**Background**
Food and drink warehouses stack cartons by hand in chilled dispatch halls, where there is no room for a fenced robot. They need a collaborative palletizing robot cell: a six-axis arm on a pedestal between two pallets, with a vacuum gripper, working beside people. We build robots and handling equipment, with machining, sheet metal, welding and assembly in house, and regular suppliers for castings, mouldings, rubber, gears, motors and electronics.

**Goals**
- Arm rated at 20 kg, or 25 kg including the gripper when the tool faces down; reach 1750 mm from shoulder axis to last wrist axis.
- Lift cartons of 205 x 300 x 190 mm that arrive two abreast, 20.9 kg a pair, 950 mm above the floor and about 1 m behind the pedestal's axis.
- Fill pallets of 1100 x 1100 x 150 mm (left) and 1000 x 1200 x 135 mm (right), corners included, to 2000 mm above the floor.
- At least 200 cartons an hour.
- Arm and cartons stay up when the power fails.

**Constraints**
- 300 cells a year.
- Floor space between the pallets: 850 mm wide, 1350 mm deep. Cell mass under 400 kg, without controller and pallets.
- Supply from a separate controller cabinet: 48 V and at most 750 W for the arm, 24 V and 12 V for accessories; compressed air at 6 bar.
- 2 to 8 °C, with carton dust and condensation; arm sealed to IP54.
- No fence: each joint monitored in two channels, with an emergency stop, to ISO 10218.
- Tool face to ISO 9409-1-80-6-M8, so that customers can fit other tools.
- Carries a bought teach pendant, 300 x 231 x 50 mm and 1.8 kg, hung by two studs 240 mm apart, and status lamps seen from both pallets.
- Cost of pedestal, arm and gripper: at most 25,000 euros.

**Design reasoning**

**How high the shoulder must stand**

The bottom layer sets the geometry. With the pallets close beside the base, the farthest pair on the right pallet has its centre 1389 mm from the base axis. I split the 1750 mm of reach into an upper arm of 862, a forearm of 728.7 and a wrist offset of 159.3. The gripper is 170 mm high and the last two wrist axes cross 154.3 mm above the tool face, so for the bottom layer that crossing is only 649 mm above the floor.

With the arm's seat at 1420 mm, the shoulder axis is at 1656 mm and the tool reaches 1405 mm out on the bottom layer. With a seat at 1500 mm it would reach only 1336 mm and miss the corners. With a seat under about 1060 mm it would miss the corners of the top layer instead. So 1420 mm is about as high as the bottom layer allows. For a carton whose top is at 2000 mm the arm reaches 1615 mm, so a lifting column would add little here. The cost aim rules it out, and the pedestal is fixed.

**What the joints carry**

At full stretch, 25 kg puts 25 x 9.81 x 1.75 = 429 Nm on the shoulder. I estimate the links' own weight at another 325 Nm, so about 754 Nm in all. Strain wave gears suit these joints: they are short, free of play and hollow. A size 40 gear at 100:1 peaks at 738 Nm, which is too little. The same size at 120:1 peaks at 802 Nm and lasts at 586 Nm, so base and shoulder get that one. The flexspline is held and the toothed ring drives, so the motor makes 121 turns to one, or 2420 rpm at 120°/s.

The elbow sees 25 x 9.81 x 0.888 = 218 Nm from the load, plus forearm and wrists. It gets size 32 at 100:1, with 281 Nm lasting and 433 Nm peak. Its motor is sized to hold 351 Nm: 351 / 101 / 0.75 = 4.6 Nm, at 24 A.

The wrists get size 20, with 64 Nm lasting and 107 Nm peak. With the tool down, the load hangs 159 mm from the first wrist axis and makes 39 Nm. With the tool turned level, the cartons' centre would be 419 mm out and make 86 Nm by themselves. That is why 25 kg is allowed only with the tool down.

Cold grease matters in a chilled hall. I take the gears as 75% efficient when warm and 50% when cold, so the shoulder motor must peak at 802 / 121 / 0.5 = 13.3 Nm.

**Holding on when the power goes**

To release an ordinary friction brake, a magnet would have to pull against its whole clamping force, over 1000 N at the shoulder. Instead, a solenoid pin drops between the teeth of a thin steel star, which a disc spring clamps on the motor shaft. The star slips before the gear is overloaded. With a friction of 0.15, the shoulder's star slips at 0.15 x 1072 N x 65 mm = 10.5 Nm, or 1260 Nm at the joint: 1.67 times the worst static load. The others slip at about 810 Nm (base), 680 Nm (elbow) and 160 Nm (wrists). The gripper's air valves are open without current, so the vacuum stays on too, as long as there is compressed air.

**Links that come apart without play**

Each drive is a cartridge of motor, brake, gear, encoders and board that slides into its housing from the output side, and is changed as a unit. Axial bolts between links would need outside flanges and access to their heads. I use radial screws under rubber bands. Cone-point set screws bear in seats 0.3 mm off their axes, so they pull each output flange onto the floor of its socket. At the tubes, countersunk screws do the joining.

The housings are hollow elbows. Milling them from solid would turn most of the metal into chips, and seven die-casting tools would not pay back at 300 a year. So they are sand cast in A356 with walls of 4 to 5 mm, then milled and powder coated. Their openings are closed by moulded ABS caps that snap in over O-rings. The ring of metal that takes a snap lip and O-ring is thicker than the walls, so the foundry must feed it separately.

The straight links are 6061 tube. Our lathe takes 500 mm and the upper link is 652 mm long, so each link is two turned lengths, TIG welded over a backing lip, with the screw holes drilled afterwards in one jig. The upper arm runs 260 mm beside the base axis and the forearm 42 mm, so they fold past each other.

**Wires inside, air outside**

The 48 V bus and a data pair run from board to board through tubes in the hollow shafts, with bores of 22.3 and 13 mm. A clip on one side of each joint and a rubber grip on the other (in the foot, the socket's potting) keep the twist off the plugs. An 8 mm air hose beside a 4 mm bundle would fill the 13 mm bore and could not twist, so the hose runs outside, in straps, with a loop at base, shoulder, elbow and wrist.

**A light gripper**

The cartons leave 25 - 20.9 = 4.1 kg for the gripper. It is a hollow post, a pocketed aluminium manifold with a 2 mm roof, a thin suction plate and two foam sheets; I estimate 3.8 kg. Forty-eight cells of 24 mm at half a bar hold 48 x 452 mm² x 0.05 N/mm² = 1085 N, against 205 N of cartons. Separate cups would have to match each carton's layout; foam doesn't. Each cell has a 0.8 mm throttle, so the grip holds with up to ten of a carton's 24 cells uncovered: they let in about 50 of the 55 l/min that an ejector draws at half a bar, and the other 14 hold 316 N against a carton's 103 N. Each carton has its own chamber, ejector, valve and vacuum switch, so that it can also go down alone; the two valves share one body.

**The pedestal**

A shoulder brake stop puts 1260 Nm or more on the stand. Its own 280 kg hold only 280 x 9.81 x 0.38 = 1040 Nm at the edge, and ballast would use up the mass limit, so it has seven M12 anchors. If one alone took it all, 1260 / 0.742 m = 1.7 kN would pull on it; whether the hall's floor bears that is to be checked before release. The column is 180 x 180 x 6 mm box section. Under 754 Nm it tilts by 0.0002 rad, or 0.4 mm at full reach, without the give of the base. Everything is S235, cut, folded and welded, which suits the cost aim and needs no tooling. The head plate is welded to a 270 mm neck and machined there, as that piece fits the mill; the neck is then butt welded to the column, well away from the finished seat. Cables run down inside the column to glands in the back rail, and two covered hand holes give access.

The column is bolted to the base with four M16, and the base is anchored to the floor. Then come foot, joints and links in order, each harness being plugged on the way. Caps, gripper, hose and pendant follow. To service a joint, take off its band and cap, loosen the set screws and unplug the bus.

**Check against the brief**

- Load and reach: 862 + 728.7 + 159.3 = 1750 mm, met. 25 kg with the tool down isn't shown yet: the links must be weighed, and lightened if need be, as their 325 Nm is my estimate and 754 Nm leaves only 6% of the peak torque for acceleration at full stretch. There the shoulder is above its gear's lasting 586 Nm (with 20 kg too, at about 668 Nm) and the elbow, at 351 Nm, above its 281 Nm, so the arm can't stay there for long. Nor can it hold 20 kg for long with the tool level: 16.2 kg of cartons x 9.81 x 0.419 = 67 Nm, over the wrists' lasting 64 Nm. Whether a rating with these time limits will do is a question for the buyer.
- Pallets: met, with 16 mm to spare at the right one's farthest pair. With its middle 150 mm in front of the base axis, the left one would have a pair at its far corner, set flush with the edges, 10 mm out of reach. So it stands 100 mm farther back, and so does its sensor in the rail, which would otherwise look into a fork opening; the pair is then √(1317² + 450²) = 1392 mm out, within the 1417 mm reached there. Each ejector has its own valve: with one for both, cartons would go down only in pairs, and a layer couldn't have an odd one, nor a row of five as drawn here. By my estimate the gripper has 0.3 kg left with both valves; it is to be weighed. A pallet much larger than these would lose its far corners.
- Stack of 2000 mm and pick-up at 950 mm: met for reach, but missed for a stack higher than about 1.6 m. The hose's loop at the shoulder swings round about 600 mm from the base axis, and the nearest cartons stand at 420 mm, so it can rub on such a stack. A shorter hose must keep the loop within 420 mm, and the controller must stop the shoulder before it pulls that hose tight. Whether the turn that is left serves both pallets is to be worked out, then tested.
- 200 cartons an hour: 36 s a pair, against about 11 s of planned moves. Met on paper; the speed allowed near people is to be tested.
- Power failure: met for the arm by calculation; the brakes' friction is to be measured on the first drives. The cartons stay up only while the air supply lasts: missed if the compressor fails too. A reservoir behind a non-return valve must then feed the ejectors, and a battery in the controller cabinet must let the arm set the cartons down; both are to be sized.
- Floor space: 765 x 1200 mm of 850 x 1350 mm, met. Mass: about 348 kg of 400 kg, met by estimate.
- Supply: 48 V, with the controller limiting power to 750 W, met; lamps run on 24 V and the pendant on 12 V. The ejectors are chosen for 6 bar; what is left of that after 6 m of hose is to be tested.
- IP54: lip seals, O-rings, bands and a membrane vent are there; to be tested. So is running at 2 to 8 °C, though the motors allow for cold grease.
- Safety: two encoders and two processors on each joint, and a two-channel emergency stop; conformity to ISO 10218 is to be tested.
- Tool face: six M8 and an 8 mm pin hole on an 80 mm circle, met. Pendant: two keyholes 240 mm apart, met. Lamps: one on each side, 1.4 m above the floor, met, but missed from behind a full stack. There, a repeater above the stacks, clear of the arm, must show the status; where it can hang is to be worked out.
- Cost: not costed, so the 25,000 euros stay open; pedestal, arm and gripper must be costed before release. The fixed welded pedestal, sand castings and three shared joint sizes serve it.

Two more weak spots remain. At lasting torque the shoulder motor works at 6.5 / (π/2 x 0.076² x 0.034) = 21 kPa of air-gap shear, which is high for a closed motor, so its thermistor may slow the arm; a heat run must show how often. And near the ends of the joints' full turns the hose bends tighter than it should. Palletizing doesn't go there, but another use might, so the controller must stop each joint short of that bend; how far each may turn is to be worked out.

The model below doesn't have the reservoir, the battery, the shorter hose and the repeater yet. The cell can't be released before it has the first three, as cartons could fall on someone, nor before it has the repeater, as a full stack hides the lamps.

design.py (build123d, millimetres) builds the pieces and their assembly, and ends with product, the parts list, where each made piece names the folder of its shop programs. Its other words: bodies: what moves as one, the first standing still; joins: how the copies of a body hold; joints: a tree, each at 0 in the pose drawn; stops: copies that meet at the end of a range; couples: gears, screws, belts and cables; order: each copy with the way it comes from, and how far; show: about six seconds of the product at work; stands: false if it is held, hung or bolted down; mounted: what a wall, door or bench holds; part_of: the larger machine; yearly: how many are made in a year; spec: the ratings, loads, sizes and flows of such a product; drives: what moves each axis; tools: tool points with their payload; unit: two parts of one bought reducer or screw; harnesses: wires and cables with their ends, holds and runs, cut to length. Part 1 of 4:

FILE: design.py
"""Palletizing cell: a six-axis collaborative arm (20 kg, 1750 mm) on a welded pedestal, with a foam vacuum gripper."""

import functools
import math
from dataclasses import dataclass, replace

from build123d import *


# ---------------------------------------------------------------- axes and pose
SEAT_HEIGHT = 1420
SHOULDER_HEIGHT, UPPER_ARM, FOREARM = 236.3, 862.0, 728.7
WRIST_1_OFFSET, WRIST_2_OFFSET, TOOL_OFFSET = 201.0, 159.3, 154.3
UPPER_ARM_OFFSET = 260
FOREARM_OFFSET = WRIST_1_OFFSET - WRIST_2_OFFSET
SWING, UPPER_ARM_RISE, FOREARM_FALL = 23, 48.5, 52

# ---------------------------------------------------------------- standards
PITCH = {3: 0.5, 4: 0.7, 5: 0.8, 6: 1, 8: 1.25, 10: 1.5, 16: 2}
CLEARANCE = {3: 3.4, 4: 4.5, 5: 5.5, 6: 6.6, 8: 9, 10: 11, 12: 14, 16: 18}
CAP_HEAD = {3: (5.5, 2.5), 4: (7, 3), 5: (8.5, 4), 6: (10, 5), 8: (13, 6), 10: (16, 8), 16: (24, 14)}  # head, key
SUNK_HEAD = 2.24  # ISO 10642 head, in thread diameters
LEAD_IN = 0.5
SLIP, SNUG, PRESS, BOND = 0.12, 0.06, 0.02, 0.06  # on the diameter: play of a pilot, of a close pilot, interference, gap for adhesive
CLOSE = 0.02  # play of the fine-turned pilots (H6/g5) and bearing seats that centre a wave generator or an encoder
RELIEF = (1.5, 0.7)  # at the end of a fine thread: width, depth
LIP_GRIP, SEAL_GRIP = 0.4, 0.2  # of a lip seal on its shaft and in its bore, on the radius
GLANDS = {4: (12, 15), 7: (16, 19), 10: (20, 24), 12: (20, 24)}  # by cable: thread, spanner
FOOT_WASHER = (10.5, 20, 2)  # ISO 7089

# ---------------------------------------------------------------- what all joints share
SEAM = 2  # between a housing's mouth and the next link
GLIDE_T = 1.5
BAND_T, BAND_GRIP = 1.2, 0.5  # depth of a band's seat; its bore is moulded so much under that, on the radius
SPIGOT_PLAY = 0.18  # in a tube, which the countersunk screws centre
HEAD_SINK = 0.3  # of radial screws under the band
WEDGE_OFFSET = 0.3  # of a cone seat from its set screw, which so drives the spigot onto the socket's floor
GEAR_SCREWS, OUTPUT_SCREWS = 12, 16  # class 12.9, as the gears' catalogue has them
BOSS_H = 6  # cable boss of an output flange
GEAR_FACE = -2  # output ring's face, from the housing's mouth
BEARING_W, TUBE_BEARING_W = 7, 4
SHIM_T = 1  # behind the rear bearing, chosen for 0.05 of end play; it takes the wave generator's thrust
NUT_H = 4.5
SHIELD_T, SHIELD_PILOT = 9.5, 2
STANDOFF_H, STANDOFF_STUD, BOARD_T, GAP_PAD_T = 10, 5, 1.6, 2
READER_H, AIR_GAP = 0.9, 0.4
SHAFT_END, RING_TOP = 4.5, STANDOFF_H - READER_H - AIR_GAP  # above the end shield
MOTOR_RING_T, OUTPUT_RING_T = 5, 2.5
STAR_TEETH, PIN_STROKE, STAR_FRICTION = 6, 3, 0.15
BRAKE_ANGLE, CLIP_ANGLE, CLIP_TURN = 180, 150, 15
SHIELD_ANGLES, BOARD_ANGLES = (60, 120, 240, 300), (30, CLIP_ANGLE, 210, 330)
CAP_WALL, CAP_PAD, SKIRT_T, SKIRT_PLAY = 2.4, 8.6, 1.7, 0.65
CAP_CORD, GATE_FLAT = 2.5, 1.5  # the O-ring is greased, and squeezed by a seventh
CAP_GROOVE = (1, 3.2, 1.5)  # for the O-ring: depth under the face, width, depth in the bore
CAP_LIP = (5.2, 7, 1.15)  # that the cap's barbs catch: from, to under the face, height in the bore
TONGUE_W, TONGUE_T, TONGUE_ANGLE, BARB = 6, 0.9, 60, 0.45
CAP_PEG = (2.4, 2.5, 4.5)  # clocks a cap: diameter, length, place outside the opening
PRY_NOTCH, PRY_ANGLES = (8, 1.5), (30, 210)
LID_SLOPE = 18
BUS_PINS = (["+48V", "+48V", "BUS_A", "GND", "GND", "BUS_B"], ["+48V", "GND", "BUS_A", "BUS_B"])  # in the arm, in the wrist
MOTOR_PINS = ({1: "U", 2: "V", 3: "W", 4: "U", 5: "V", 6: "W"}, {3: "U", 2: "V", 1: "W"})
HEADER_PEG = (45, 8.2)  # of the arm boards' motor header
TOOL_PINS, SENSOR_PINS = ["AI2", "AI3", "DI1", "DI0", "+24F", "DO1", "DO0", "GND"], ["+24V", "GND", "FT_A", "FT_B"]
GEAR_EFFICIENCY = (0.75, 0.5)  # warm, cold
TOP_EMF = 42  # volts peak between two phases at a joint's top speed: what the motors are wound for


@dataclass(frozen=True)
class Encoder:
    """A magnetic nonius ring and its reader, whose pole width fixes the tracks"""
    reader: str
    pole: float
    rows: float  # from the master track in to the nonius track
    pairs: int  # of poles on the master track: 16, 32 or 64
    inside: float
    outside: float

    @property
    def master_r(self):
        return self.pairs * self.pole / math.pi

    @property
    def reader_r(self):
        return self.master_r - self.rows / 2


MU128, MU150, MU200 = ("iC-MU", 1.28, 3.6), ("iC-MU150", 1.5, 3.6), ("iC-MU200", 2, 4)


@dataclass(frozen=True)
class DiscSpring:
    """So steep a cone that its force hardly changes as the brake wears"""
    name: str
    thick: float
    free: float


SHOULDER_SPRING, ARM_SPRING, WRIST_SPRING = DiscSpring("Shoulder", 1.2, 2.9), DiscSpring("Arm", 1, 2.7), DiscSpring("Wrist", 0.7, 1.6)


@dataclass(eq=False)
class Size:
    """A joint size. Heights run along the axis from the housing's mouth inward."""
    name: str
    d: float  # outside
    band: float  # width of the band, and depth of the socket under it
    wall: float
    gear: int  # catalogue size of the strain wave gear
    ratio: int  # as sold; with the flexspline held and the ring as output, the motor makes one turn more
    gear_d: float
    spline_d: float
    pitch_d: float
    fixed_circle: float
    output_circle: float
    ring: tuple  # outer ring from, to
    brim: float  # back of the flexspline
    seat: float  # shoulder in the housing
    wave_w: float
    seal_w: float
    spigot_d: float
    ledge: float  # width of a socket's floor
    count: int  # radial screws
    screw: int
    lengths: tuple  # gear screws, keeper screws, output screws
    radial: tuple  # countersunk screws at a tube: thread, length
    wedge: tuple  # cone-point set screws at an output flange: thread, length
    dowel: int
    tube_seat: float
    tube_spigot_wall: float
    carrier_d: float
    stator_d: float
    rotor_d: float
    stack: float
    turns: float  # height of the end turns
    shield_screw: int
    notch: float  # width of the way for the motor leads
    bearing: tuple  # name, bore, outside
    shaft: tuple  # bore, seal land, rotor seat, collar
    cable_tube: tuple  # bore, outside
    tube_bearing: tuple  # name, bore, outside
    bundle: float  # of the bus wires in the cable tube
    clutch: tuple  # on the shaft: seat of the brake star, across its flats, thread of the nut
    star_t: float
    star_top: float  # above the end turns
    tooth_w: float  # of the star
    washer: tuple  # between star and disc spring: outside of both, thickness
    spring_h: float  # as fitted
    brake: tuple  # radius of the pin's place, pin, nose thread, solenoid across, solenoid high
    nose_pitch: float
    encoders: tuple  # of the motor, of the output
    heat_block: tuple  # under the bridge: x, y, long, wide
    board_d: float
    ratings: tuple  # lasting and peak torque, speed
    grams: tuple  # gear, stator, rotor, solenoid
    floor_sink: float = 2  # of the carrier's floor, under the housing's shoulder
    holding: float = 0  # torque at standstill that the motor holds for long, where that is more than the gear's lasting torque

    def __post_init__(self):
        self.r = self.d / 2
        self.gear_bore = self.gear_d + SLIP
        self.socket_floor = -SEAM - self.band
        self.floor = self.seat - self.floor_sink
        self.stack_from = self.floor + 1 + self.turns
        self.stack_to = self.stack_from + self.stack
        self.star = self.stack_to + self.turns + self.star_top - self.star_t
        self.nut = self.star + self.star_t + self.washer[1] + self.spring_h
        self.shield = self.nut + NUT_H + 0.5
        self.shield_top = self.shield + SHIELD_T
        self.board = self.shield_top + STANDOFF_H
        self.tube_from = self.socket_floor - BOSS_H + 2
        self.tube_to = self.board + BOARD_T + 1.4
        self.tube_step = self.shield_top + SHAFT_END - TUBE_BEARING_W
        self.shield_seat = max(self.stator_d + 3, 2 * self.brake[0] + self.brake[2] + 2)  # clears the stator, and leaves a wall beside the solenoid's thread
        self.shield_circle = (self.carrier_d + self.shield_seat) / 2
        self.wave_seat = self.bearing[1] + 2
        self.hub_seat = self.bearing[1] - 1
        self.motor_torques = [max(torque, self.holding) / (self.ratio + 1) / share for torque, share in zip(self.ratings, GEAR_EFFICIENCY)]
        self.kt = math.sqrt(1.5) * TOP_EMF / math.radians(self.ratings[2] * (self.ratio + 1))
        self.amps = round(self.motor_torques[0] / self.kt)


LARGE = Size("Large", d=184, band=20, wall=5, gear=40, ratio=120, gear_d=170, spline_d=135, pitch_d=102, fixed_circle=158, output_circle=122,
             ring=(19, 46), brim=51, seat=61, wave_w=17, seal_w=8, spigot_d=146, ledge=11, count=12, screw=6, lengths=(55, 40, 25),
             radial=(6, 16), wedge=(10, 20), dowel=5, tube_seat=170, tube_spigot_wall=10, carrier_d=144, stator_d=124, rotor_d=76,
             stack=34, turns=7, shield_screw=4, notch=16, bearing=("6808", 40, 52), shaft=(28, 45, 48, 60), cable_tube=(22.3, 26.9),
             tube_bearing=("6705", 25, 32), bundle=6, clutch=(48, 46, 45), star_t=1.5, star_top=5, tooth_w=18, washer=(70, 1), spring_h=1.7, brake=(43, 8, 12, 20, 24),
             nose_pitch=1, encoders=(Encoder(*MU150, 64, 50, 64.5), Encoder(*MU200, 32, 25, 44.5)), heat_block=(-5, 44, 36, 16), board_d=116,
             ratings=(586, 802, 120), grams=(5100, 2700, 750, 50))
MEDIUM = replace(LARGE, name="Medium", d=154, band=17, wall=4.5, gear=32, ratio=100, gear_d=142, spline_d=110, pitch_d=82, fixed_circle=132,
                 output_circle=100, ring=(14, 38), brim=42, seat=50, wave_w=14, seal_w=7, spigot_d=122, ledge=9, screw=5,
                 lengths=(45, 35, 20), radial=(5, 12), wedge=(8, 16), dowel=4, tube_seat=143, tube_spigot_wall=9, carrier_d=120,
                 stator_d=100, rotor_d=68, stack=40, turns=6, floor_sink=8, star_top=4, bundle=4, ratings=(281, 433, 150), holding=351, grams=(2900, 1500, 600, 50))
SMALL = Size("Small", d=102, band=13, wall=4, gear=20, ratio=100, gear_d=90, spline_d=70, pitch_d=51, fixed_circle=84, output_circle=62,
             ring=(11, 24), brim=27, seat=33, wave_w=10, seal_w=5, spigot_d=78, ledge=7, count=8, screw=3, lengths=(30, 20, 16),
             radial=(4, 12), wedge=(6, 12), dowel=3, tube_seat=91, tube_spigot_wall=8, carrier_d=76, stator_d=60, rotor_d=37,
             stack=18, turns=4, shield_screw=3, notch=10, bearing=("6805", 25, 37), shaft=(18, 28, 29, 37), cable_tube=(13, 16),
             tube_bearing=("6702", 15, 21), bundle=4, clutch=(30, 28.6, 28), star_t=0.8, star_top=3.5, tooth_w=9, washer=(44, 1), spring_h=1, brake=(28, 4, 6, 11, 18),
             nose_pitch=0.5, encoders=(Encoder(*MU200, 32, 30, 44), Encoder(*MU128, 32, 15, 29)), heat_block=(-5, 28, 18, 10), board_d=74,
             ratings=(64, 107, 210), grams=(810, 340, 60, 16))


@dataclass(eq=False)
class Housing:
    """An elbow-shaped casting. Its mouth lies on z = 0, and its side port points along x at height length."""
    size: Size
    length: float
    port: float
    blend: float  # radius in the crook
    opening: float  # radius of the hole under the cap
    cap: float = 0  # a cap over the outer corner: its distance from the crossing of the axes
    lid: float = 0  # or a sloping lid of this height
    tube: bool = False  # the port is a spigot for a tube, else a socket for an output flange
    drive: bool = True  # the mouth takes a drive, else an output flange
    belly: float = 0  # by which the bend swells between its two ends, on the radius


BASE_HOUSING = Housing(LARGE, 128, UPPER_ARM_OFFSET - SEAM - 128, 14, 78, lid=18)
SHOULDER_HOUSING = Housing(LARGE, BASE_HOUSING.length, 116, 20, 68, cap=86, tube=True, belly=26)
ELBOW_HOUSING = Housing(MEDIUM, 106, 94, 15, 57, cap=38, tube=True)
FOREARM_ELBOW = replace(ELBOW_HOUSING, length=UPPER_ARM_OFFSET - FOREARM_OFFSET - SEAM - ELBOW_HOUSING.length, drive=False)
WRIST_1_HOUSING = Housing(SMALL, 78, 64, 11, 35, cap=37, tube=True, belly=7)
WRIST_2_HOUSING = replace(WRIST_1_HOUSING, port=WRIST_2_OFFSET - SEAM - WRIST_1_HOUSING.length, opening=33, cap=31, tube=False, belly=0)
WRIST_3_HOUSING = replace(WRIST_2_HOUSING, opening=43, cap=0, lid=12)
BARREL_PROUD = 1.5  # a lidded housing's barrel over its port, on the radius
BELLY_TO_PORT, BELLY_TO_MOUTH = (1.33, 2.8), (1.2, 1.4)  # where a belly runs out, in radii from the crossing of the axes, and how full it stays on the way
BELLY_TO_SEAT = (0.6, 1.2)  # inside, it runs out behind the drive's seat

# ---------------------------------------------------------------- tubes, foot, tool flange
UPPER_TUBE = UPPER_ARM - SHOULDER_HOUSING.port - ELBOW_HOUSING.port
FORE_TUBE = FOREARM - FOREARM_ELBOW.port - WRIST_1_HOUSING.port
UPPER_FLARE, UPPER_WAIST, UPPER_BORE = 270, 156, 142
FORE_FLARE, FORE_WAIST, FORE_FLARE_BORE, FORE_BORE, FORE_TAPER = 176, 120, 110, 90, 215
LAP, WELD_BEVEL = 10, 1.8  # each tube is two turned lengths, as the lathe takes 500; they are welded in a V on a backing lip, under a strap
UPPER_STRAPS, FORE_STRAPS, FORE_TIE = (SHOULDER_HOUSING.port + UPPER_FLARE, 677), (FOREARM_ELBOW.port + FORE_FLARE, 576), 500  # from the joint before
STRAP_W, STRAP_T, HOSE_D, HOSE_OFF, SUPPLY_D = 22, 4, 8, 22, 10
NARROW_STRAP, TIE, HOSE_CLIP, TOOL_TIE = (16, 2), (5, 1.2), (15, 14), -57
BRACKET_T = 1.5
FOOT_D, FOOT_RIM, FOOT_CIRCLE, FOOT_POCKET = 245, 16, 210, 24
FOOT_H = SHOULDER_HEIGHT - BASE_HOUSING.length - SEAM
FOOT_WEB, VENT_AT, PIN_SLOT = (58, 63), (0, -35), 11
LIGHT_D, LIGHT_H = 192, 14
LIGHT_Z = FOOT_H - LARGE.band - LIGHT_H
LED_W, LED_DEPTH = 8, 3
TOOL_FACE = WRIST_3_HOUSING.length - TOOL_OFFSET
TOOL_D, TOOL_CIRCLE, TOOL_RECESS, TOOL_RECESS_DEPTH = 100, 80, 50, 6  # ISO 9409-1-80-6-M8
TOOL_WEB, TOOL_ROOM, TOOL_SOCKET_Z = -20, 78, -40
SENSOR_D, SENSOR_TOP, SENSOR_HUB, SENSOR_CIRCLE, SENSOR_HUB_CIRCLE = 94, -53, -64, 86, 34
TOOL_BOARD_D, TOOL_BOARD_HOLE, TOOL_BOARD_CIRCLE, TOOL_STANDOFF_H = 72, 16, 62, 5
TOOL_STANDOFF_STUD = 4  # ends inside the web, short of the output flange's seat

# ---------------------------------------------------------------- gripper
POST_H, POST_D, POST_FLANGE, POST_CIRCLE, POST_PILOT = 130, 65, 8, 51, 36
MANIFOLD = (370, 240, 18)
MANIFOLD_ROOF, MANIFOLD_WALL, MANIFOLD_RIB, MANIFOLD_SPINE, POCKET_R = 2, 8, 8, 76, 12
PAD, SUCTION_T, FOAM_T = (390, 270), 2, 10  # the foam is two sheets
EJECTOR_X, EJECTOR, VALVE_Y, VALVE = 105, (110, 40, 42), 80, (70, 36, 62)
SILENCER = (22, 13, 118)  # diameter, height of its axis, length
HOOD_FROM, HOOD_WALL, HOOD_DRAFT = 42, 2, 2
HOOD_TIERS = ((1, 10, 15, 3), (3, 16, 34, 6))  # set back from the foot's ends, and from its front and back; height; radius of the top edge
HOOD_VENTS = (5, 20, 46, 5)  # in each of two rows: count, pitch, length, width
SWITCH_X, SWITCH_H, THROTTLE = 168, 30, 0.8
CARTON = (205, 300, 190)

# ---------------------------------------------------------------- stand
BASE_W, BASE_FRONT, BASE_BACK, FLOOR_T = 765, -700, 500, 10
RAIL, RAIL_X, RAIL_FRONT, RAIL_BACK, RAIL_CORNER = (50, 150, 4), 350, -660, 430, 65
BEAM, BEAM_X, BEAM_LENGTH = (50, 140, 4), 190, 760
DECK_T, DECK_LIP, DECK_BEND = 6, 66, 8
DECK_TOP = FLOOR_T + BEAM[1] + DECK_T
FIT_UP, ROOT_GAP = 0.05, 1.5  # between pieces that are pushed together for welding; between the halves of the sleeve's cap
COLUMN_PAD_T = 25
COLUMN_PLATE, COLUMN_BOLTS, CABLE_WAY = (300, 350, 15), (250, 300), 110
COLUMN_FOOT = DECK_TOP + COLUMN_PLATE[2]
COLUMN, SLEEVE, SLEEVE_TOP, SLEEVE_CAP_T = (180, 180, 6), (250, 250, 6), 565, 10
HEAD_D, HEAD_T = 260, 24
CONSOLE_POST, SHELF_Z, PANEL_T = (70, 40, 3), 1350, 6
CONSOLE_BACK = -SLEEVE[1] / 2
CONSOLE_FRONT = CONSOLE_BACK - CONSOLE_POST[1]
POST_Y = (CONSOLE_FRONT + CONSOLE_BACK) / 2
LAMP_X, LAMP_Y, LAMP_D, LAMP_BASE_H, LAMP_H = 68, -146, 56, 16, 76
PENDANT, PENDANT_SHOULDER = (300, 231, 50), 24
PENDANT_STUDS, STUD, STUD_LIFT = [(-120, 170), (120, 170)], (6, 11), 8  # on its back: neck and head; the lift that frees them
CRADLE_W, CRADLE_H, CRADLE_Z, CRADLE_T, CRADLE_LIP, CRADLE_R = 344, 250, 1098, 3, 55, 18
PENDANT_Z = CRADLE_Z + 10
BUTTON_BOX, BUTTON_BOX_AT, BUTTON_PITCH = (94, 222, 70), (106, 960), 46
AIR_UNIT, AIR_UNIT_AT, SHUT_OFF = (62, 100, 62), (-45, 960), (26, 92, 50)  # the regulator's body, the crossing of its ports and its axis; the valve ahead of it
BONNET, KNOB, GAUGE, GAUGE_X = (48, 26), (40, 26), (42, 16), -10  # diameter, height
GAUGE_STEM = (9.728, 0.907, 7)  # G1/8 of ISO 228: diameter, pitch, length
AIR_BRACKET, AIR_BRACKET_X, AIR_SCREWS = (52, 96, 3), -52, [(-70, -36), (-70, 36)]
STOP_SWITCH, STOP_SWITCH_AT, STOP_HUB = (54, 122, 40), (186, 745), (22, 11)
STOP_BUTTON_Y, STOP_LAMP_Y = -7, 40
CONDUIT, CONDUIT_R, CONDUIT_FROM, CONDUIT_THREAD = (12, 2), 30, (120, 900), 9  # diameter, wall; its bend; its start behind the panel
SENSOR_ARM, SENSOR_ARM_LENGTH, SENSOR_ARM_Z = (50, 100, 3), 245, 1035
GROMMET_HOLE, GROMMET_BORE = 25, 17
COLUMN_INLETS = [(-58, 1240), (58, 1240), (58, 745), (58, CONDUIT_FROM[1]), (-58, 700)]  # on its front
PENDANT_INLET_Z, OUTLET_D, PALLET_SENSOR_Y = 235, 32, {"Left": -50, "Right": -150}  # each looks between its pallet's fork openings
HOSE_HOLE, POST_INLET, POST_INLET_Z = 18, (40, 32), 1040  # the hose enters the post by a grommet: hole, bore
AIR_PORT = CONSOLE_POST[1] + AIR_UNIT[2] / 2 + 3  # from the panel: the regulator stands free in front of the post
G_HALF, AIR_FITTING = (20.96, 1.814), (17, 24)  # ISO 228 G1/2 and its pitch; a fitting's height, and an elbow's leg
HAND_HOLE, COVER, COVER_SCREWS = (110, 170, 25), (140, 200, 3), (122, 182)
HAND_HOLE_Y = 285  # in the deck, behind the column
NECK_H = 270  # the column's top length, short enough for the mill, is butt welded on behind the cradle
NECK_Z = SEAT_HEIGHT - HEAD_T - NECK_H
LEFT_PALLET, LEFT_PALLET_AT = (1100, 1100, 150), (-972, -50)
RIGHT_PALLET, RIGHT_PALLET_AT = (1000, 1200, 135), (930, -180)

BOTTOM = (Align.CENTER, Align.CENTER, Align.MIN)
TOP = (Align.CENTER, Align.CENTER, Align.MAX)
X, Y, Z = Vector(1, 0, 0), Vector(0, 1, 0), Vector(0, 0, 1)
FLIP = Rot(180, 0, 0)


# ================================================================ sketches and holes
def frame(origin, x, z):
    return Plane(origin=origin, x_dir=x, z_dir=z).location


def polar(r, angle, z=0.0):
    return Vector(r * math.cos(math.radians(angle)), r * math.sin(math.radians(angle)), z)


def spaced(count, shift=0.0):
    """Angles round a circle, shifted by a share of their pitch."""
    return [360 / count * (k + shift) for k in range(count)]


@dataclass
class ArcTo:
    """In a profile: an arc from the corner before. A positive radius turns clockwise, with r to the right and z up."""
    r: float
    z: float
    radius: float


def corners(profile):
    """A turned profile of (r, z), (r, z, chamfer) and ArcTo, as (r, z, radius of the arc that ends there)."""
    flat = [Vector(p.r, p.z) if isinstance(p, ArcTo) else Vector(*p[:2]) for p in profile]
    out = []
    for k, (p, here) in enumerate(zip(profile, flat)):
        if isinstance(p, ArcTo) or len(p) == 2:
            out.append((here.X, here.Y, getattr(p, "radius", 0)))
        else:
            ends = [here + (near - here).normalized() * p[2] for near in (flat[k - 1], flat[(k + 1) % len(flat)])]
            out += [(end.X, end.Y, 0) for end in ends]
    return out


def half_section(profile):
    points = corners(profile)
    with BuildSketch(Plane.XZ, mode=Mode.PRIVATE) as section:
        with BuildLine():
            for a, b in zip(points[-1:] + points, points):
                if b[2]:
                    RadiusArc(a[:2], b[:2], b[2])
                else:
                    Line(a[:2], b[:2])
        make_face()
    return section.sketch


def ring_profile(inside, outside, z0, z1):
    return [(inside / 2, z0), (outside / 2, z0), (outside / 2, z1), (inside / 2, z1)]


def turned(profile):
    with BuildPart(mode=Mode.PRIVATE) as part:
        revolve(half_section(profile), Axis.Z)
    return part.part


def make_ring(inside, outside, height):
    return turned(ring_profile(inside, outside, 0, height))


@dataclass
class Holes:
    """Like holes. Each place lies on the surface, with z pointing out of it; depth is that of the full diameter."""
    name: str
    places: list
    d: float
    depth: float
    kind: str = "drill"  # or "tap", "ream"
    through: bool = False
    counterbore: tuple = ()  # diameter, depth
    countersink: float = 0
    pitch: float = 0  # if not coarse

    @property
    def lead(self):
        return self.pitch or PITCH[self.d]

    @property
    def drill(self):
        return round(self.d - 0.2, 1) if self.kind == "ream" else round(self.d - self.lead, 2) if self.kind == "tap" else self.d

    @property
    def drill_depth(self):
        return self.depth + (0 if self.through or self.kind == "drill" else 1 if self.kind == "ream" else 3 * self.lead)

    def cutter(self):
        r, core, over = self.d / 2, self.drill / 2, 0.5
        mouth = [(r, over)]
        if self.counterbore:
            wide, deep = self.counterbore
            mouth = [(wide / 2, over), (wide / 2, -deep), (r, -deep)]
        if self.countersink:
            mouth = [(self.countersink / 2 + over, over), (r, r - self.countersink / 2)]
        if self.through:
            end = [(r, -self.depth - over), (0, -self.depth - over)]
        else:
            end = [(r, -self.depth), (core, -self.depth)] * (self.kind != "drill") + [(core, -self.drill_depth), (0, -self.drill_depth - 0.6 * core)]
        return turned([(0, over), *mouth, *end])


def bores(*patterns):
    """The solids that these holes take away."""
    return [cutter.moved(place) for holes in patterns for cutter in [holes.cutter().solid()] for place in holes.places]


def threads(*patterns):
    return [{"male": False, "d": h.d, "pitch": h.lead, "from": p.position, "to": (p * Pos(0, 0, -h.depth)).position}
            for h in patterns if h.kind == "tap" for p in h.places]


def male_thread(d, pitch, z0, z1):
    return [{"male": True, "d": d, "pitch": pitch, "from": [0, 0, z0], "to": [0, 0, z1]}]


def circle(d, z, angles, way=1):
    """Places on a screw circle that face up (way 1) or down (-1)."""
    return [frame(polar(d / 2, a, z), X, Z * way) for a in angles]


def radial(r, z, angles):
    return [frame(polar(r, a, z), Z, polar(1, a)) for a in angles]


def spots(points, z, way=1):
    return [frame((x, y, z), X, Z * way) for x, y in points]


def four(w, h):
    return [(i * w / 2, j * h / 2) for i, j in ((-1, -1), (1, -1), (1, 1), (-1, 1))]


def moved(holes, place):
    return replace(holes, places=[place * p for p in holes.places])


# ================================================================ standard parts
def hex_socket(key, z):
    with BuildSketch(Plane.XY.offset(z), mode=Mode.PRIVATE) as socket:
        RegularPolygon(key / 2, 6, major_radius=False)
    return socket.sketch


def make_cap_screw(d, length):
    head, key = CAP_HEAD[d]
    with BuildPart() as screw:
        revolve(half_section([(0, -length), (d / 2, -length, 0.1 * d), (d / 2, 0), (head / 2, 0), (head / 2, d, 0.1 * d), (0, d)]), Axis.Z)
        extrude(hex_socket(key, d), -0.55 * d, mode=Mode.SUBTRACT)
    return screw.part


def make_sunk_screw(d, length):
    head = SUNK_HEAD * d / 2
    with BuildPart() as screw:
        revolve(half_section([(0, -length), (d / 2, -length, 0.1 * d), (d / 2, d / 2 - head), (head, 0), (0, 0)]), Axis.Z)
        extrude(hex_socket(CAP_HEAD[d - 1][1], 0), -0.4 * d, mode=Mode.SUBTRACT)
    return screw.part


def make_button_screw(d, length):
    with BuildPart() as screw:
        revolve(half_section([(0, -length), (d / 2, -length, 0.1 * d), (d / 2, 0), (0.95 * d, 0), (0.95 * d, 0.1 * d),
                              ArcTo(0.45 * d, 0.55 * d, -d), (0, 0.55 * d)]), Axis.Z)
        extrude(hex_socket((d + 1) / 2, 0.55 * d), -0.35 * d, mode=Mode.SUBTRACT)
    return screw.part


def make_set_screw(d, length):
    """ISO 4027, with a cone point."""
    with BuildPart() as screw:
        revolve(half_section([(0, -length), (d / 2, -length, 3 * d / 8), (d / 2, 0, 0.1 * d), (0, 0)]), Axis.Z)
        extrude(hex_socket(d / 2, 0), -0.5 * d, mode=Mode.SUBTRACT)
    return screw.part


def make_dowel(d, length):
    return turned([(0, 0), (d / 2, 0, 0.1 * d), (d / 2, length, 0.1 * d), (0, length)])


def make_standoff(height, stud):
    with BuildPart() as standoff:
        extrude(hex_socket(5, 0), height)
        Cylinder(1.5, stud, align=TOP)
        with Locations((0, 0, height)):
            Cylinder(1.5, min(6, height - 1), align=TOP, mode=Mode.SUBTRACT)
    return standoff.part


def make_bearing_inner(bearing, width=BEARING_W):
    _, bore, outside = bearing
    return make_ring(bore, bore + 0.3 * (outside - bore), width)


def make_bearing_outer(bearing, width=BEARING_W):
    _, bore, outside = bearing
    return make_ring(bore + 0.3 * (outside - bore) + 0.6, outside, width)


P_CLIP = (7, 8, 1.2)  # from screw to bundle, width, thickness


def make_p_clip(bundle):
    """Screwed shut on its bundle, which runs along y."""
    off, wide, thick = P_CLIP
    with BuildPart() as clip:
        with BuildSketch(Plane.XZ):
            with Locations((-3.5, 0)):
                Rectangle(off + 3.5, 2 * thick, align=Align.MIN)
            with Locations((off, bundle / 2 + thick)):
                Circle(bundle / 2 + thick)
                Circle(bundle / 2, mode=Mode.SUBTRACT)
        extrude(amount=wide / 2, both=True)
        Cylinder(1.6, 2 * thick, align=BOTTOM, mode=Mode.SUBTRACT)
    return clip.part


def make_grommet(hole, bore, wall):
    lip = hole / 2 + 3
    return turned([(bore / 2, -wall - 3), (hole / 2 - 1, -wall - 3), (hole / 2 + 0.8, -wall), (hole / 2, -wall), (hole / 2, 0), (lip, 0), (lip, 3, 1.5), (bore / 2, 3, 1)])


def make_gland(cable):
    """Tightened on its cable."""
    thread, spanner = GLANDS[cable]
    with BuildPart() as gland:
        revolve(half_section([(0, -8), (thread / 2, -8, LEAD_IN), (thread / 2, 7), (spanner / 2 - 0.5, 7), (spanner / 2 - 0.5, 17),
                              ArcTo(spanner / 2 - 4.5, 21, -4), (0, 21)]), Axis.Z)
        for z, high in ((0, 4), (7, 7)):
            extrude(hex_socket(spanner, z), high)
        Cylinder(cable / 2, 50, mode=Mode.SUBTRACT)
    return gland.part


# ================================================================ the drive cartridge, in three sizes
def radial_angles(s):
    return spaced(s.count, 0.5)


GEAR_ANGLES = spaced(GEAR_SCREWS, 0.5)
KEEPER_ANGLES = (90, 270)  # two screws keep the cartridge together outside its housing


def gear_bolt_holes(s, z, depth):
    return Holes("gear screws", circle(s.fixed_circle, z, [*GEAR_ANGLES, *KEEPER_ANGLES], -1), CLEARANCE[s.screw], depth, through=True)


def output_ring_threads(s):
    return Holes("output screws", circle(s.output_circle, GEAR_FACE, spaced(OUTPUT_SCREWS, 0.5), -1), s.screw, 2 * s.screw + 2.5, "tap")


def raceway(s, play=0.0):
    """The square track of the crossed rollers."""
    r, z, half = s.spline_d / 2 + 0.25, sum(s.ring) / 2, s.gear / 8 + 0.5 + play
    return [(r - half, z), (r, z - half), (r + half, z), (r, z + half)]


def make_output_ring(s):
    """Toothed ring and inner race of the output bearing in one."""
    teeth, top = s.pitch_d / 2 + 0.2, s.ring[1] - 0.5
    with BuildPart() as ring:
        revolve(half_section([(teeth, GEAR_FACE), (s.spline_d / 2, GEAR_FACE, LEAD_IN), (s.spline_d / 2, top), (teeth + 2, top),
                              (teeth + 2, s.wave_w), (teeth, s.wave_w)]), Axis.Z)
        revolve(half_section(raceway(s)), Axis.Z, mode=Mode.SUBTRACT)
        add(bores(output_ring_threads(s)), mode=Mode.SUBTRACT)
    return ring.part


def make_outer_ring(s):
    with BuildPart() as ring:
        revolve(half_section(ring_profile(s.spline_d + 1, s.gear_d, *s.ring)), Axis.Z)
        revolve(half_section(raceway(s)), Axis.Z, mode=Mode.SUBTRACT)
        add(bores(gear_bolt_holes(s, s.ring[0], s.ring[1] - s.ring[0])), mode=Mode.SUBTRACT)
    return ring.part


def make_rollers(s):
    """Rollers that lean in and out by turns, in their cage."""
    (inner, z), (r, _), *_ = raceway(s)
    d = (r - inner) * math.sqrt(2) - 0.1
    with BuildPart() as rollers:
        revolve(half_section(ring_profile(2 * r - 0.4, 2 * r + 0.4, z - d / 4, z + d / 4)), Axis.Z)
        with Locations([Rot(0, 0, a) * Pos(r, 0, z) * Rot(0, 45 if k % 2 else -45, 0) for k, a in enumerate(spaced(36))]):
            Cylinder(d / 2, d - 0.2)
    return rollers.part


def make_flexspline(s):
    """Hat-shaped: toothed sleeve, diaphragm and clamped brim."""
    r, skin, boss = s.pitch_d / 2, 0.7, s.spline_d / 2 + 1
    with BuildPart() as hat:
        revolve(half_section([(r - skin, GEAR_FACE + 1), (r, GEAR_FACE + 1), (r, s.ring[1]), (s.gear_d / 2, s.ring[1]),
                              (s.gear_d / 2, s.brim), (boss, s.brim), (boss, s.ring[1] + skin), (r - skin, s.ring[1] + skin)]), Axis.Z)
        add(bores(gear_bolt_holes(s, s.ring[1], s.brim - s.ring[1])), mode=Mode.SUBTRACT)
    return hat.part


def make_wave_generator(s):
    """An oval cam in its thin ball bearing."""
    r, ball = s.pitch_d / 2 - 0.75, s.gear / 5
    with BuildPart() as cam:
        with BuildSketch(Plane.XY.offset(GEAR_FACE + 1)):
            Ellipse(r, r - s.pitch_d / 100)
            Circle(s.wave_seat / 2, mode=Mode.SUBTRACT)
        extrude(amount=s.wave_w)
        for z in (GEAR_FACE, GEAR_FACE + s.wave_w - 1):
            revolve(half_section(ring_profile(2 * (r - 2 - ball), 2 * (r - 2), z, z + 3)), Axis.Z, mode=Mode.SUBTRACT)
    return cam.part


def lead_block(s):
    """Where the motor's leads leave the stator."""
    return Vector(s.stator_d / 2 + 3.5, 0, s.stack_to + s.turns)


def make_stator(s):
    """Potted, 18 slots, with a thermistor in the winding; its lead block lies in the carrier's notch."""
    r, bore = s.stator_d / 2, s.rotor_d / 2 + 0.5
    low, high = s.stack_from - s.turns, s.stack_to + s.turns
    with BuildPart() as stator:
        revolve(half_section([(bore, s.stack_from), (bore + 2, s.stack_from), (bore + 2, low, 1.5), (r - 2, low, 1.5), (r - 2, s.stack_from), (r, s.stack_from),
                              (r, s.stack_to), (r - 2, s.stack_to), (r - 2, high, 1.5), (bore + 2, high, 1.5), (bore + 2, s.stack_to), (bore, s.stack_to)]), Axis.Z)
        with Locations((0, 0, s.stack_from)), PolarLocations(bore, 18):
            Box(3, 1.5, s.stack, align=BOTTOM, mode=Mode.SUBTRACT)
        with Locations(lead_block(s) - X * 3):
            Box(11, s.notch - 2, s.turns - 0.5, align=TOP)
    return stator.part


def make_rotor(s):
    """A steel hub with 16 magnets."""
    with BuildPart() as rotor:
        revolve(half_section(ring_profile(s.shaft[2], s.rotor_d, s.stack_from, s.stack_to)), Axis.Z)
        with Locations((0, 0, s.stack_from)), PolarLocations(s.rotor_d / 2, 16):
            Box(3, 1, s.stack, align=BOTTOM, mode=Mode.SUBTRACT)
    return rotor.part


def shaft_seats(s):
    """Ground after hardening, as diameter, from, to: front bearing (k5), wave generator, seal, rotor, rear bearing (k5)."""
    journal, cam = s.bearing[1] + PRESS / 2, GEAR_FACE + 1 + s.wave_w
    return [(journal, GEAR_FACE - BEARING_W, GEAR_FACE), (s.wave_seat + 2 * PRESS, GEAR_FACE, cam), (s.shaft[1], cam + 1.5, s.stack_from - 3),
            (s.shaft[2] + 2 * PRESS, s.stack_from - 1, s.stack_to), (journal, s.shield, s.shield + BEARING_W)]


def shaft_pocket(s):
    """Ground, for the cable tube's bearing: diameter, from, to."""
    return s.tube_bearing[2] + CLOSE, s.tube_step, s.shield_top + SHAFT_END


def shaft_profile(s, stock=0.0):
    bore, collar, seat, thread, hub = s.shaft[0] / 2, s.shaft[3] / 2, s.clutch[0] / 2, s.clutch[2] / 2, (s.hub_seat - BOND) / 2
    front, wave, land, rotor, rear = ([(d / 2 + stock, z) for z in ends] for d, *ends in shaft_seats(s))
    pocket, floor, end = shaft_pocket(s)
    return [(bore, front[0][1], LEAD_IN), (*front[0], LEAD_IN + stock), front[1], (*wave[0], 0.3 + stock), wave[1], *land, *rotor,
            (collar, s.stack_to, 0.3), (collar, s.star, 0.3), (seat, s.star), (seat, s.nut, 0.2), (thread, s.nut), (thread, s.shield, LEAD_IN), *rear,
            (hub, s.shield + BEARING_W + 1), (hub, end, 0.3), (pocket / 2 - stock, end, 0.3 + stock), (pocket / 2 - stock, floor), (bore, floor)]


def shaft_relief(s):
    """Radius, from, to."""
    return s.clutch[2] / 2 - RELIEF[1], s.nut, s.nut + RELIEF[0]


def flats_from(s):
    """The flats reach under the thrust washer, so that it can follow the star's wear."""
    return s.star + s.star_t - 0.5


def make_motor_shaft(s):
    (root, *relief), (seat, flats, _) = shaft_relief(s), s.clutch
    with BuildPart() as shaft:
        revolve(half_section(shaft_profile(s)), Axis.Z)
        revolve(half_section(ring_profile(2 * root, seat, *relief)), Axis.Z, mode=Mode.SUBTRACT)
        with Locations((0, 0, flats_from(s))), PolarLocations(flats / 2, 2):
            Box(5, seat, s.nut - flats_from(s), align=(Align.MIN, Align.CENTER, Align.MIN), mode=Mode.SUBTRACT)
    return shaft.part


SHAFT_SEAL = (10, 6)  # outside over the shaft, width


def carrier_profile(s):
    lip, seal, nose = s.shaft[1] / 2 + 1.5, (s.shaft[1] + SHAFT_SEAL[0]) / 2, s.floor - 1.5 - SHAFT_SEAL[1]
    pilot, flange, r, stator = s.spline_d / 2 + 1 - CLOSE / 2, s.gear_d / 2 - 0.15, s.carrier_d / 2, s.stator_d / 2 + BOND
    top, face = s.shield + SHIELD_PILOT, s.ring[1] + 1.5
    front = [(seal, nose, LEAD_IN), (seal + 3, nose, LEAD_IN), (seal + 3, face)] if nose < face else [(seal, face, LEAD_IN)]
    return [(lip, s.floor - 1.5), (seal, s.floor - 1.5), *front, (pilot, face, LEAD_IN), (pilot, s.brim), (flange, s.brim, 0.3), (flange, s.seat, 1), (r, s.seat),
            (r, top, LEAD_IN), (s.shield_seat / 2, top, 0.3), (s.shield_seat / 2, s.stack_to + 2), (stator, s.stack_to), (stator, s.stack_from),
            (stator - 1.5, s.stack_from), (stator - 1.5, s.floor), (lip, s.floor)]


def carrier_holes(s):
    return [Holes("gear screws", circle(s.fixed_circle, s.brim, GEAR_ANGLES, -1), CLEARANCE[s.screw], s.seat - s.brim, through=True),
            Holes("keeper screws", circle(s.fixed_circle, s.brim, KEEPER_ANGLES, -1), s.screw, s.seat - s.brim, "tap", True),
            Holes("shield screws", circle(s.shield_circle, s.shield + SHIELD_PILOT, SHIELD_ANGLES), s.shield_screw, 10, "tap")]


def lead_notch(s, z, start):
    """The way for the motor leads, open to the outside, with a round end at radius start."""
    with BuildSketch(Plane.XY.offset(z), mode=Mode.PRIVATE) as notch:
        with Locations((start + 20, 0)):
            SlotOverall(40, s.notch)
    return notch.sketch


def make_motor_carrier(s):
    with BuildPart() as carrier:
        revolve(half_section(carrier_profile(s)), Axis.Z)
        extrude(lead_notch(s, s.stack_to, s.stator_d / 2 - s.notch), s.shield, mode=Mode.SUBTRACT)
        add(bores(*carrier_holes(s)), mode=Mode.SUBTRACT)
    return carrier.part


def shield_profile(s):
    seat, pilot, r = s.bearing[2] / 2, (s.shield_seat - CLOSE) / 2, s.carrier_d / 2
    lip = s.shield + BEARING_W + SHIM_T
    return [(seat, s.shield, LEAD_IN), (pilot, s.shield, LEAD_IN), (pilot, s.shield + SHIELD_PILOT), (r, s.shield + SHIELD_PILOT, 0.3),
            (r, s.shield_top, LEAD_IN), (seat - 2, s.shield_top), (seat - 2, lip), (seat, lip)]


def shield_holes(s):
    return [Holes("shield screws", circle(s.shield_circle, s.shield_top, SHIELD_ANGLES), CLEARANCE[s.shield_screw], SHIELD_T - SHIELD_PILOT, through=True),
            Holes("standoffs", circle(s.board_d - 10, s.shield_top, BOARD_ANGLES), 3, SHIELD_T, "tap", True),
            Holes("solenoid", circle(2 * s.brake[0], s.shield_top, [BRAKE_ANGLE]), s.brake[2], SHIELD_T, "tap", True, pitch=s.nose_pitch)]


def make_end_shield(s):
    with BuildPart() as shield:
        revolve(half_section(shield_profile(s)), Axis.Z)
        extrude(lead_notch(s, s.shield, s.stator_d / 2 - 3), SHIELD_T, mode=Mode.SUBTRACT)
        add(bores(*shield_holes(s)), mode=Mode.SUBTRACT)
    return shield.part


def output_flange_profile(s):
    way, tube, boss = s.cable_tube[0] / 2, (s.cable_tube[1] + BOND) / 2, s.cable_tube[1] / 2 + 3
    r, pilot, seat = (s.spigot_d - SLIP) / 2, (s.spline_d + CLOSE) / 2, (s.bearing[2] + CLOSE) / 2
    end, top, under = s.socket_floor - BOSS_H, s.seal_w + 1.5, GEAR_FACE - BEARING_W
    return [(way, end, 1), (boss, end, LEAD_IN), (boss, s.socket_floor), (r, s.socket_floor, 1), (r, top, LEAD_IN), (pilot, top, LEAD_IN), (pilot, GEAR_FACE),
            (seat, GEAR_FACE, LEAD_IN), (seat, under), (seat - 2, under), (seat - 2, under - 1), (tube, under - 1, LEAD_IN), (tube, s.tube_from), (way, s.tube_from)]


def dowel_place(s, way):
    return circle(s.spigot_d - s.ledge - 0.5, s.socket_floor, [0], way)


def output_flange_holes(s):
    return [Holes("output screws", circle(s.output_circle, s.socket_floor, spaced(OUTPUT_SCREWS, 0.5), -1), CLEARANCE[s.screw], s.band, through=True,
                  counterbore=(CAP_HEAD[s.screw][0] + 1, s.screw + 1)),
            Holes("dowel", dowel_place(s, -1), s.dowel - PRESS, 2 * s.dowel, "ream"),
            Holes("cone seats", radial((s.spigot_d - SLIP) / 2, WEDGE_OFFSET - SEAM - s.band / 2, radial_angles(s)), 0.4 * s.wedge[0], 0.4 * s.wedge[0], countersink=s.wedge[0])]


def make_output_flange(s):
    """Its screws hold 1900, 1140 and 245 Nm on the gear by friction: half as much again as the brake lets through, or more."""
    with BuildPart() as flange:
        revolve(half_section(output_flange_profile(s)), Axis.Z)
        add(bores(*output_flange_holes(s)), mode=Mode.SUBTRACT)
    return flange.part


def make_brake_star(s):
    """Thin, and no wider than its washer between the teeth, as the pin stops it dead."""
    at, pin = s.brake[:2]
    root, tip = s.washer[0] / 2 + 0.5, at + pin / 4
    with BuildPart() as star:
        with BuildSketch() as outline:
            Circle(root)
            with PolarLocations(root, STAR_TEETH, start_angle=180 / STAR_TEETH):
                Rectangle(2 * (tip - root), s.tooth_w)
            fillet([v for v in outline.vertices() if abs(v.Y) > 0.1 and math.hypot(v.X, v.Y) < tip], pin / 2)
            fillet([v for v in outline.vertices() if math.hypot(v.X, v.Y) > tip], 1)
            Circle(s.clutch[0] / 2 + 0.15, mode=Mode.SUBTRACT)
        extrude(amount=s.star_t)
    return star.part


def make_brake_washer(s):
    """Hard, and keyed on the shaft's flats: the star slips between it and the collar, and neither spring nor nut is rubbed."""
    seat, flats, _ = s.clutch
    with BuildPart() as washer:
        with BuildSketch():
            Circle(s.washer[0] / 2 + 0.5)
        extrude(amount=s.washer[1])
        with BuildSketch():
            Circle(seat / 2 + 0.15)
            Rectangle(flats + 0.2, 2 * seat, mode=Mode.INTERSECT)
        extrude(amount=s.washer[1], mode=Mode.SUBTRACT)
    return washer.part


def spring_bore(s):
    return s.clutch[0] + 0.4


def make_brake_spring(s, spring):
    """As fitted."""
    bore, r = spring_bore(s) / 2, s.washer[0] / 2
    return turned([(bore, s.spring_h - spring.thick), (r, 0), (r, spring.thick), (bore, s.spring_h)])

def spring_force(s, spring):
    """In N, after EN 16984."""
    ratio, cone, travel = s.washer[0] / spring_bore(s), spring.free / spring.thick - 1, (spring.free - s.spring_h) / spring.thick
    k1 = (1 - 1 / ratio) ** 2 / ((ratio + 1) / (ratio - 1) - 2 / math.log(ratio)) / math.pi
    return 4 * 206000 / (1 - 0.3 ** 2) * spring.thick ** 4 / (k1 * s.washer[0] ** 2) * travel * ((cone - travel) * (cone - travel / 2) + 1)


def slip_torque(s, spring):
    """Of the star, in Nm; collar and spring bear on it with their outer edges. At the joint it makes 810 (base), 1260 (shoulder), 680 (elbow) and 160 Nm (wrists):
    over 1.5 times the greatest static load, and under the gears' momentary limits of 1530, 841 and 191 Nm."""
    return STAR_FRICTION * spring_force(s, spring) * (s.shaft[3] + s.washer[0]) / 2 / 1000


def nut_profile(s):
    bore, r = s.clutch[2] / 2, s.shaft[3] / 2 + 2
    return [(bore, 0), (r, 0, 0.3), (r, NUT_H, LEAD_IN), (bore, NUT_H)]


def nut_holes(s):
    return Holes("pin spanner", circle((s.clutch[0] + s.shaft[3]) / 2 + 2, NUT_H, spaced(4)), 2.5, NUT_H, through=True)


def make_brake_retainer(s):
    """A ring nut, screwed home on the shaft's shoulder, which so fixes the spring's height, and locked with adhesive."""
    with BuildPart() as nut:
        revolve(half_section(nut_profile(s)), Axis.Z)
        add(bores(nut_holes(s)), mode=Mode.SUBTRACT)
    return nut.part


def hub_profile(s):
    bore, lip, pilot = s.hub_seat / 2, s.tube_bearing[2] / 2 - 0.75, (s.encoders[0].inside - CLOSE) / 2
    seat, top = RING_TOP - MOTOR_RING_T, SHAFT_END + 1
    return [(bore, 0.5, 0.3), (pilot + 3, 0.5, 0.3), (pilot + 3, seat), (pilot, seat), (pilot, top, 0.3), (lip, top), (lip, SHAFT_END), (bore, SHAFT_END)]


def make_encoder_hub(s):
    return turned(hub_profile(s))


def make_motor_ring(s):
    bore, r, under = s.encoders[0].inside / 2, s.encoders[0].outside / 2, RING_TOP - MOTOR_RING_T
    return turned([(bore, under, LEAD_IN), (r, under), (r, RING_TOP), (bore, RING_TOP)])


def make_output_encoder_ring(s):
    """Its hub stands on the inner ring of the cable tube's bearing."""
    bore, r, under = s.encoders[1].inside / 2, s.encoders[1].outside / 2, RING_TOP - OUTPUT_RING_T
    return turned([(bore, SHAFT_END, 0.3), (bore + 0.9, SHAFT_END), (bore + 0.9, under), (r, under), (r, RING_TOP), (bore, RING_TOP)])


def cable_tube_profile(s):
    bore, r, seat = s.cable_tube[0] / 2, s.cable_tube[1] / 2, (s.tube_bearing[1] - CLOSE) / 2
    return [(bore, s.tube_from), (r, s.tube_from), (r, s.tube_step), (seat, s.tube_step), (seat, s.tube_to, 0.3), (bore, s.tube_to)]


def make_cable_tube(s):
    """Turns with the output, keeps the wires off the motor shaft, and carries the output encoder's ring beside a bearing in that shaft."""
    return turned(cable_tube_profile(s))


def make_tube_bush(s):
    r, lip = s.cable_tube[0] / 2, s.tube_bearing[1] / 2
    return turned([(r - 0.7, -5), (r - BOND, -5), (r - BOND, 0), (lip, 0), (lip, 1.5, 0.5), (r - 0.7, 1.5, 0.8)])


def make_cable_grip(s):
    """A slit rubber bush, which the output flange's mouth squeezes shut on the bus wires; its slit isn't drawn"""
    r, bore = s.cable_tube[0] / 2 + SEAL_GRIP, s.bundle / 2
    return turned([(bore, -6, 1), (r, -6, 1), (r, 0), (r + 2, 0), (r + 2, 1.5, 0.5), (bore, 1.5, 1)])


def make_heat_block(s, high=STANDOFF_H - GAP_PAD_T):
    """Bonded to the end shield with heat-conducting epoxy; a gap pad of the same outline lies between it and the vias under the bridge."""
    with BuildPart() as block:
        Box(*s.heat_block[2:], high, align=BOTTOM)
    return block.part


PIN_HEAD = (5, 6)  # underside above the end shield when drawn back, length


def make_solenoid(s):
    _, pin, nose, d, high = s.brake
    guide, room, low = pin / 2 + 0.03, pin / 2 + 1.55, PIN_HEAD[0] - PIN_STROKE
    return turned([(guide, -SHIELD_T), (nose / 2, -SHIELD_T, LEAD_IN), (nose / 2, 0), (d / 2, 0), (d / 2, high, 0.5), (0, high), (0, sum(PIN_HEAD)),
                   (room, sum(PIN_HEAD)), (room, low), (guide, low)])


def make_brake_pin(s):
    """Pulled back, as when the joint has power; the solenoid's own spring drops it between the star's teeth."""
    r, tip = s.brake[1] / 2, s.star + s.star_t + 0.5 - s.shield_top
    return turned([(0, tip), (r, tip, 0.4), (r, PIN_HEAD[0]), (r + 1.5, PIN_HEAD[0]), (r + 1.5, sum(PIN_HEAD)), (0, sum(PIN_HEAD))])


def make_drive_board(s):
    at, _, _, solenoid, _ = s.brake
    with BuildPart() as board:
        with BuildSketch():
            Circle(s.board_d / 2)
            Circle(s.tube_bearing[1] / 2 + 0.5, mode=Mode.SUBTRACT)
            with Locations(polar(at + 10, BRAKE_ANGLE)):
                SlotCenterToCenter(20, solenoid + 2, mode=Mode.SUBTRACT)
            with Locations([polar(s.board_d / 2 - 5, a) for a in BOARD_ANGLES]):
                Circle(1.6, mode=Mode.SUBTRACT)
            if s is not SMALL:
                with Locations(HEADER_PEG):
                    Circle(0.9, mode=Mode.SUBTRACT)
        extrude(amount=BOARD_T)
        extrude(lead_notch(s, 0, s.board_d / 2 - 8.5), BOARD_T, mode=Mode.SUBTRACT)
    return board.part


def make_lip_seal(inside, outside, width):
    """As moulded, before shaft and bore squeeze it."""
    a, b = inside / 2 - LIP_GRIP, outside / 2 + SEAL_GRIP
    return turned([(a + 1, 0), (b, 0), (b, width, 0.5), (b - 1.3, width), (b - 1.3, 1.3), (a + 2, 1.3), (a + 1.3, width - 1), (a, width - 1), (a, width - 2)])


def make_glide_ring(s):
    return make_ring(s.spigot_d + 0.3, s.d, GLIDE_T)


def make_band(s):
    return make_ring(s.d - 2 * (BAND_T + BAND_GRIP), s.d, s.band)


# ================================================================ housings and caps
def oval(long, short, plane):
    """An ellipse in three arcs, which keeps a loft from twisting."""
    return Wire([Edge.make_ellipse(long, short, plane, a, a + 120) for a in spaced(3)])


def bend_rails(r, reach, blend, corner):
    """Inner and outer line of an elbow in its middle plane, from the mouth to the middle of the bend."""
    k = 1 - math.sqrt(0.5)
    inner = Wire([Edge.make_line((r, 0, -reach), (r, 0, -r - blend)),
                  Edge.make_tangent_arc((r, 0, -r - blend), Z, (r + k * blend, 0, -r - k * blend))])
    outer = Wire([Edge.make_line((-r, 0, -reach), (-r, 0, r - corner)),
                  Edge.make_tangent_arc((-r, 0, r - corner), Z, (-r + k * corner, 0, r - k * corner))])
    return inner, outer


@functools.cache
def bend_body(r, blend, wall=0.0):
    """An elbow about the crossing of its axes, lofted through ellipses; with wall, the room inside it."""
    inner, outer = bend_rails(r - wall, 1.75 * r, blend + wall, 0.8 * r - wall)
    pairs = [(inner @ (k / 9), outer @ (k / 9)) for k in range(10)]
    pairs += [tuple(Vector(-p.Z, 0, -p.X) for p in pair) for pair in pairs[-2::-1]]
    planes = [Plane(origin=(a + b) / 2, x_dir=a - b, z_dir=(a - b).cross(Y)) for a, b in pairs]
    return Solid.make_loft([oval((a - b).length / 2 + 0.001, r - wall, plane) for (a, b), plane in zip(pairs, planes)])


def egg(inner, outer, half):
    """Points round a section of an elbow's first half, from its inner line to its outer line and back: two half ellipses that are widest on the axis."""
    middle = inner + (outer - inner) * (inner.X / (inner.X - outer.X))
    return [middle + ((inner if p.X > 0 else outer) - middle) * abs(p.X) + Y * half * p.Y for p in (polar(1, a) for a in spaced(30, 0.5))]


def hoop(points):
    """A smooth closed line through points, in three lengths, which keeps a loft from twisting."""
    third, at = len(points) // 3, points * 2
    ways = [((at[k + 1] - at[k - 1]) * 8 - at[k + 2] + at[k - 2]) / 12 for k in range(0, len(points) + 1, third)]
    return Wire([Edge.make_spline(at[k * third:(k + 1) * third + 1], ways[k:k + 2], parameters=list(range(third + 1)), scale=False) for k in range(3)])


@functools.cache
def belly_body(r, blend, belly, wall=0.0, to_mouth=BELLY_TO_MOUTH):
    """An elbow whose back and cheeks swell to a ball about the crossing of its axes; with wall, the room inside it."""
    def share(along, reach, fullness):
        return math.cos(math.pi / 2 * min(max(along / (reach * r), 0), 1) ** fullness) ** 2

    def swollen(p):
        return p + Vector(min(p.X, 0), p.Y, max(p.Z, 0)) * (belly / (r - wall) * share(p.X, *BELLY_TO_PORT) * share(-p.Z, *to_mouth))

    inner, outer = bend_rails(r - wall, 1.75 * r, blend + wall, 0.8 * r - wall)
    rings = [egg(inner @ (k / 14), outer @ (k / 14), r - wall) for k in range(15)]
    rings += [[Vector(-p.Z, p.Y, -p.X) for p in ring] for ring in rings[-2::-1]]
    return Solid.make_loft([hoop([swollen(p) for p in ring]) for ring in rings])


@functools.cache
def tee_body(r, blend, wall=0.0):
    """A barrel with a blended side port, about the crossing of their axes; with wall, the room inside it."""
    with BuildPart(mode=Mode.PRIVATE) as tee:
        Cylinder(r + BARREL_PROUD - wall, 3.5 * r, rotation=(0, 0, 180))
        with Locations(Rot(0, 90, 0)):
            Cylinder(r - wall, 1.75 * r, align=BOTTOM)
        fillet(tee.edges().filter_by(GeomType.BSPLINE), blend + wall)
    return tee.part.solid()


def housing_body(h, wall=0.0, to_mouth=BELLY_TO_MOUTH):
    body = belly_body(h.size.r, h.blend, h.belly, wall, to_mouth) if h.belly else (tee_body if h.lid else bend_body)(h.size.r, h.blend, wall)
    return body.moved(Pos(0, 0, h.length))


def cap_place(h):
    """The face under the cap or lid, with z pointing out."""
    if h.cap:
        return Pos(0, 0, h.length) * Rot(0, -45, 0) * Pos(0, 0, h.cap)
    return Pos(0, 0, h.length + h.size.r + 5 - (h.size.r + BARREL_PROUD) * math.tan(math.radians(LID_SLOPE))) * Rot(0, -LID_SLOPE, 0)


def port_place(h):
    """Where the port meets the next link, with z pointing out."""
    return frame((h.port, 0, h.length), Z, X)


def block_beyond(place, offset=0.0):
    return Solid.make_box(600, 600, 300).moved(place * Pos(-300, -300, offset))


def seat_ring_top(s):
    return s.seat + 2.5 * s.screw + 7


def end_profiles(s, kind, stock=0.0):
    """For one end of a housing, with z pointing out of its face: the ring of metal that stands inside the wall, and what is cut away. Inside"""
    far, wall = s.r + 6, s.r - s.wall + 2
    if kind == "drive":
        bore, way, back = s.gear_d / 2 - stock if stock else s.gear_bore / 2, s.carrier_d / 2 + 0.5 - stock, -seat_ring_top(s)
        ring = [(0, 60), (far, 60), (far, -10), (wall, -16), (wall, back), (0, back)]
        cut = [(0, 60), (far, 60), (far, stock), (bore, stock, 1), (bore, -s.seat + stock), (way, -s.seat + stock), (way, back - 1), (0, back - 1)]
    elif kind == "socket":
        bore, way, back, groove = s.spigot_d / 2 - stock, s.spigot_d / 2 - s.ledge - stock, -s.band - s.dowel - 3, s.r - BAND_T
        ring = [(0, 60), (far, 60), (far, back + 2), (wall, back - 2), (way + 4, back), (0, back)]
        rim = [(far, stock)] if stock else [(far, -s.band), (groove, -s.band), (groove, 0)]
        cut = [(0, 60), (far, 60), *rim, (bore, stock, LEAD_IN), (bore, -s.band + stock), (way, -s.band + stock), (way, back - 1), (0, back - 1)]
    else:
        seat, way = (s.tube_seat - SPIGOT_PLAY) / 2 + stock, s.tube_seat / 2 - s.tube_spigot_wall
        ring = [(0, 60), (far, 60), (far, -2), (wall, -s.wall - 5), (way, -s.wall), (0, -s.wall)]
        cut = [(0, 80), (far, 80), (far, stock), (seat, stock), (seat, s.band + stock, 1), (way, s.band + stock), (way, -s.wall - 1), (0, -s.wall - 1)]
    return ring, cut


def housing_ends(h):
    return [(FLIP, "drive" if h.drive else "socket"), (port_place(h), "spigot" if h.tube else "socket")]


def tube_screw_holes(s):
    """Countersunk, under a band, in a tube whose face is z = 0."""
    r = s.r - BAND_T
    return Holes("radial screws", radial(r, -s.band / 2, radial_angles(s)), CLEARANCE[s.radial[0]], r - s.tube_seat / 2, through=True,
                 countersink=SUNK_HEAD * s.radial[0] + 2 * HEAD_SINK)


def wedge_screw_holes(s):
    """Tapped, under a band, in a socket whose face is z = 0. The screws' cones press the output flange on the socket's floor with about 70, 45 and 16 kN:
    the seat opens only at 2300, 1250 and 280 Nm, and friction and cones together carry the torque, without play."""
    r = s.r - BAND_T
    return Holes("set screws", radial(r, -s.band / 2, radial_angles(s)), s.wedge[0], r - s.spigot_d / 2, "tap", True)


def cap_peg_hole(h):
    d, long, out = CAP_PEG
    return Holes("cap's peg", spots([(-h.opening - out, 0)], 0), d + 0.6, long + 0.5)


def bracket_circle(s):
    return s.tube_seat - s.tube_spigot_wall - 0.5


def end_holes(s, kind):
    if kind == "drive":
        return [Holes("gear screws", circle(s.fixed_circle, -s.seat, GEAR_ANGLES), s.screw, s.ring[0] + s.lengths[0] - s.seat + 1.5, "tap")]
    if kind == "socket":
        return [wedge_screw_holes(s), moved(Holes("dowel", dowel_place(s, 1), s.dowel + 0.1, s.dowel + 5, through=True), Pos(0, 0, SEAM))]
    holes = [Holes("radial screws", radial(s.tube_seat / 2, s.band / 2, radial_angles(s)), s.radial[0], s.tube_spigot_wall, "tap", True)]
    return holes + [Holes("bracket screws", circle(bracket_circle(s), s.band, (0, 180)), 3, 6, "tap")] * (s is not LARGE)


def housing_skin(h, stock=0.0):
    return housing_body(h) - block_beyond(cap_place(h), stock)


def housing_room(h):
    rings = [turned(end_profiles(h.size, kind)[0]).moved(place) for place, kind in housing_ends(h)]
    return housing_body(h, h.size.wall, BELLY_TO_SEAT) - block_beyond(cap_place(h), -CAP_PAD) - rings[0] - rings[1]
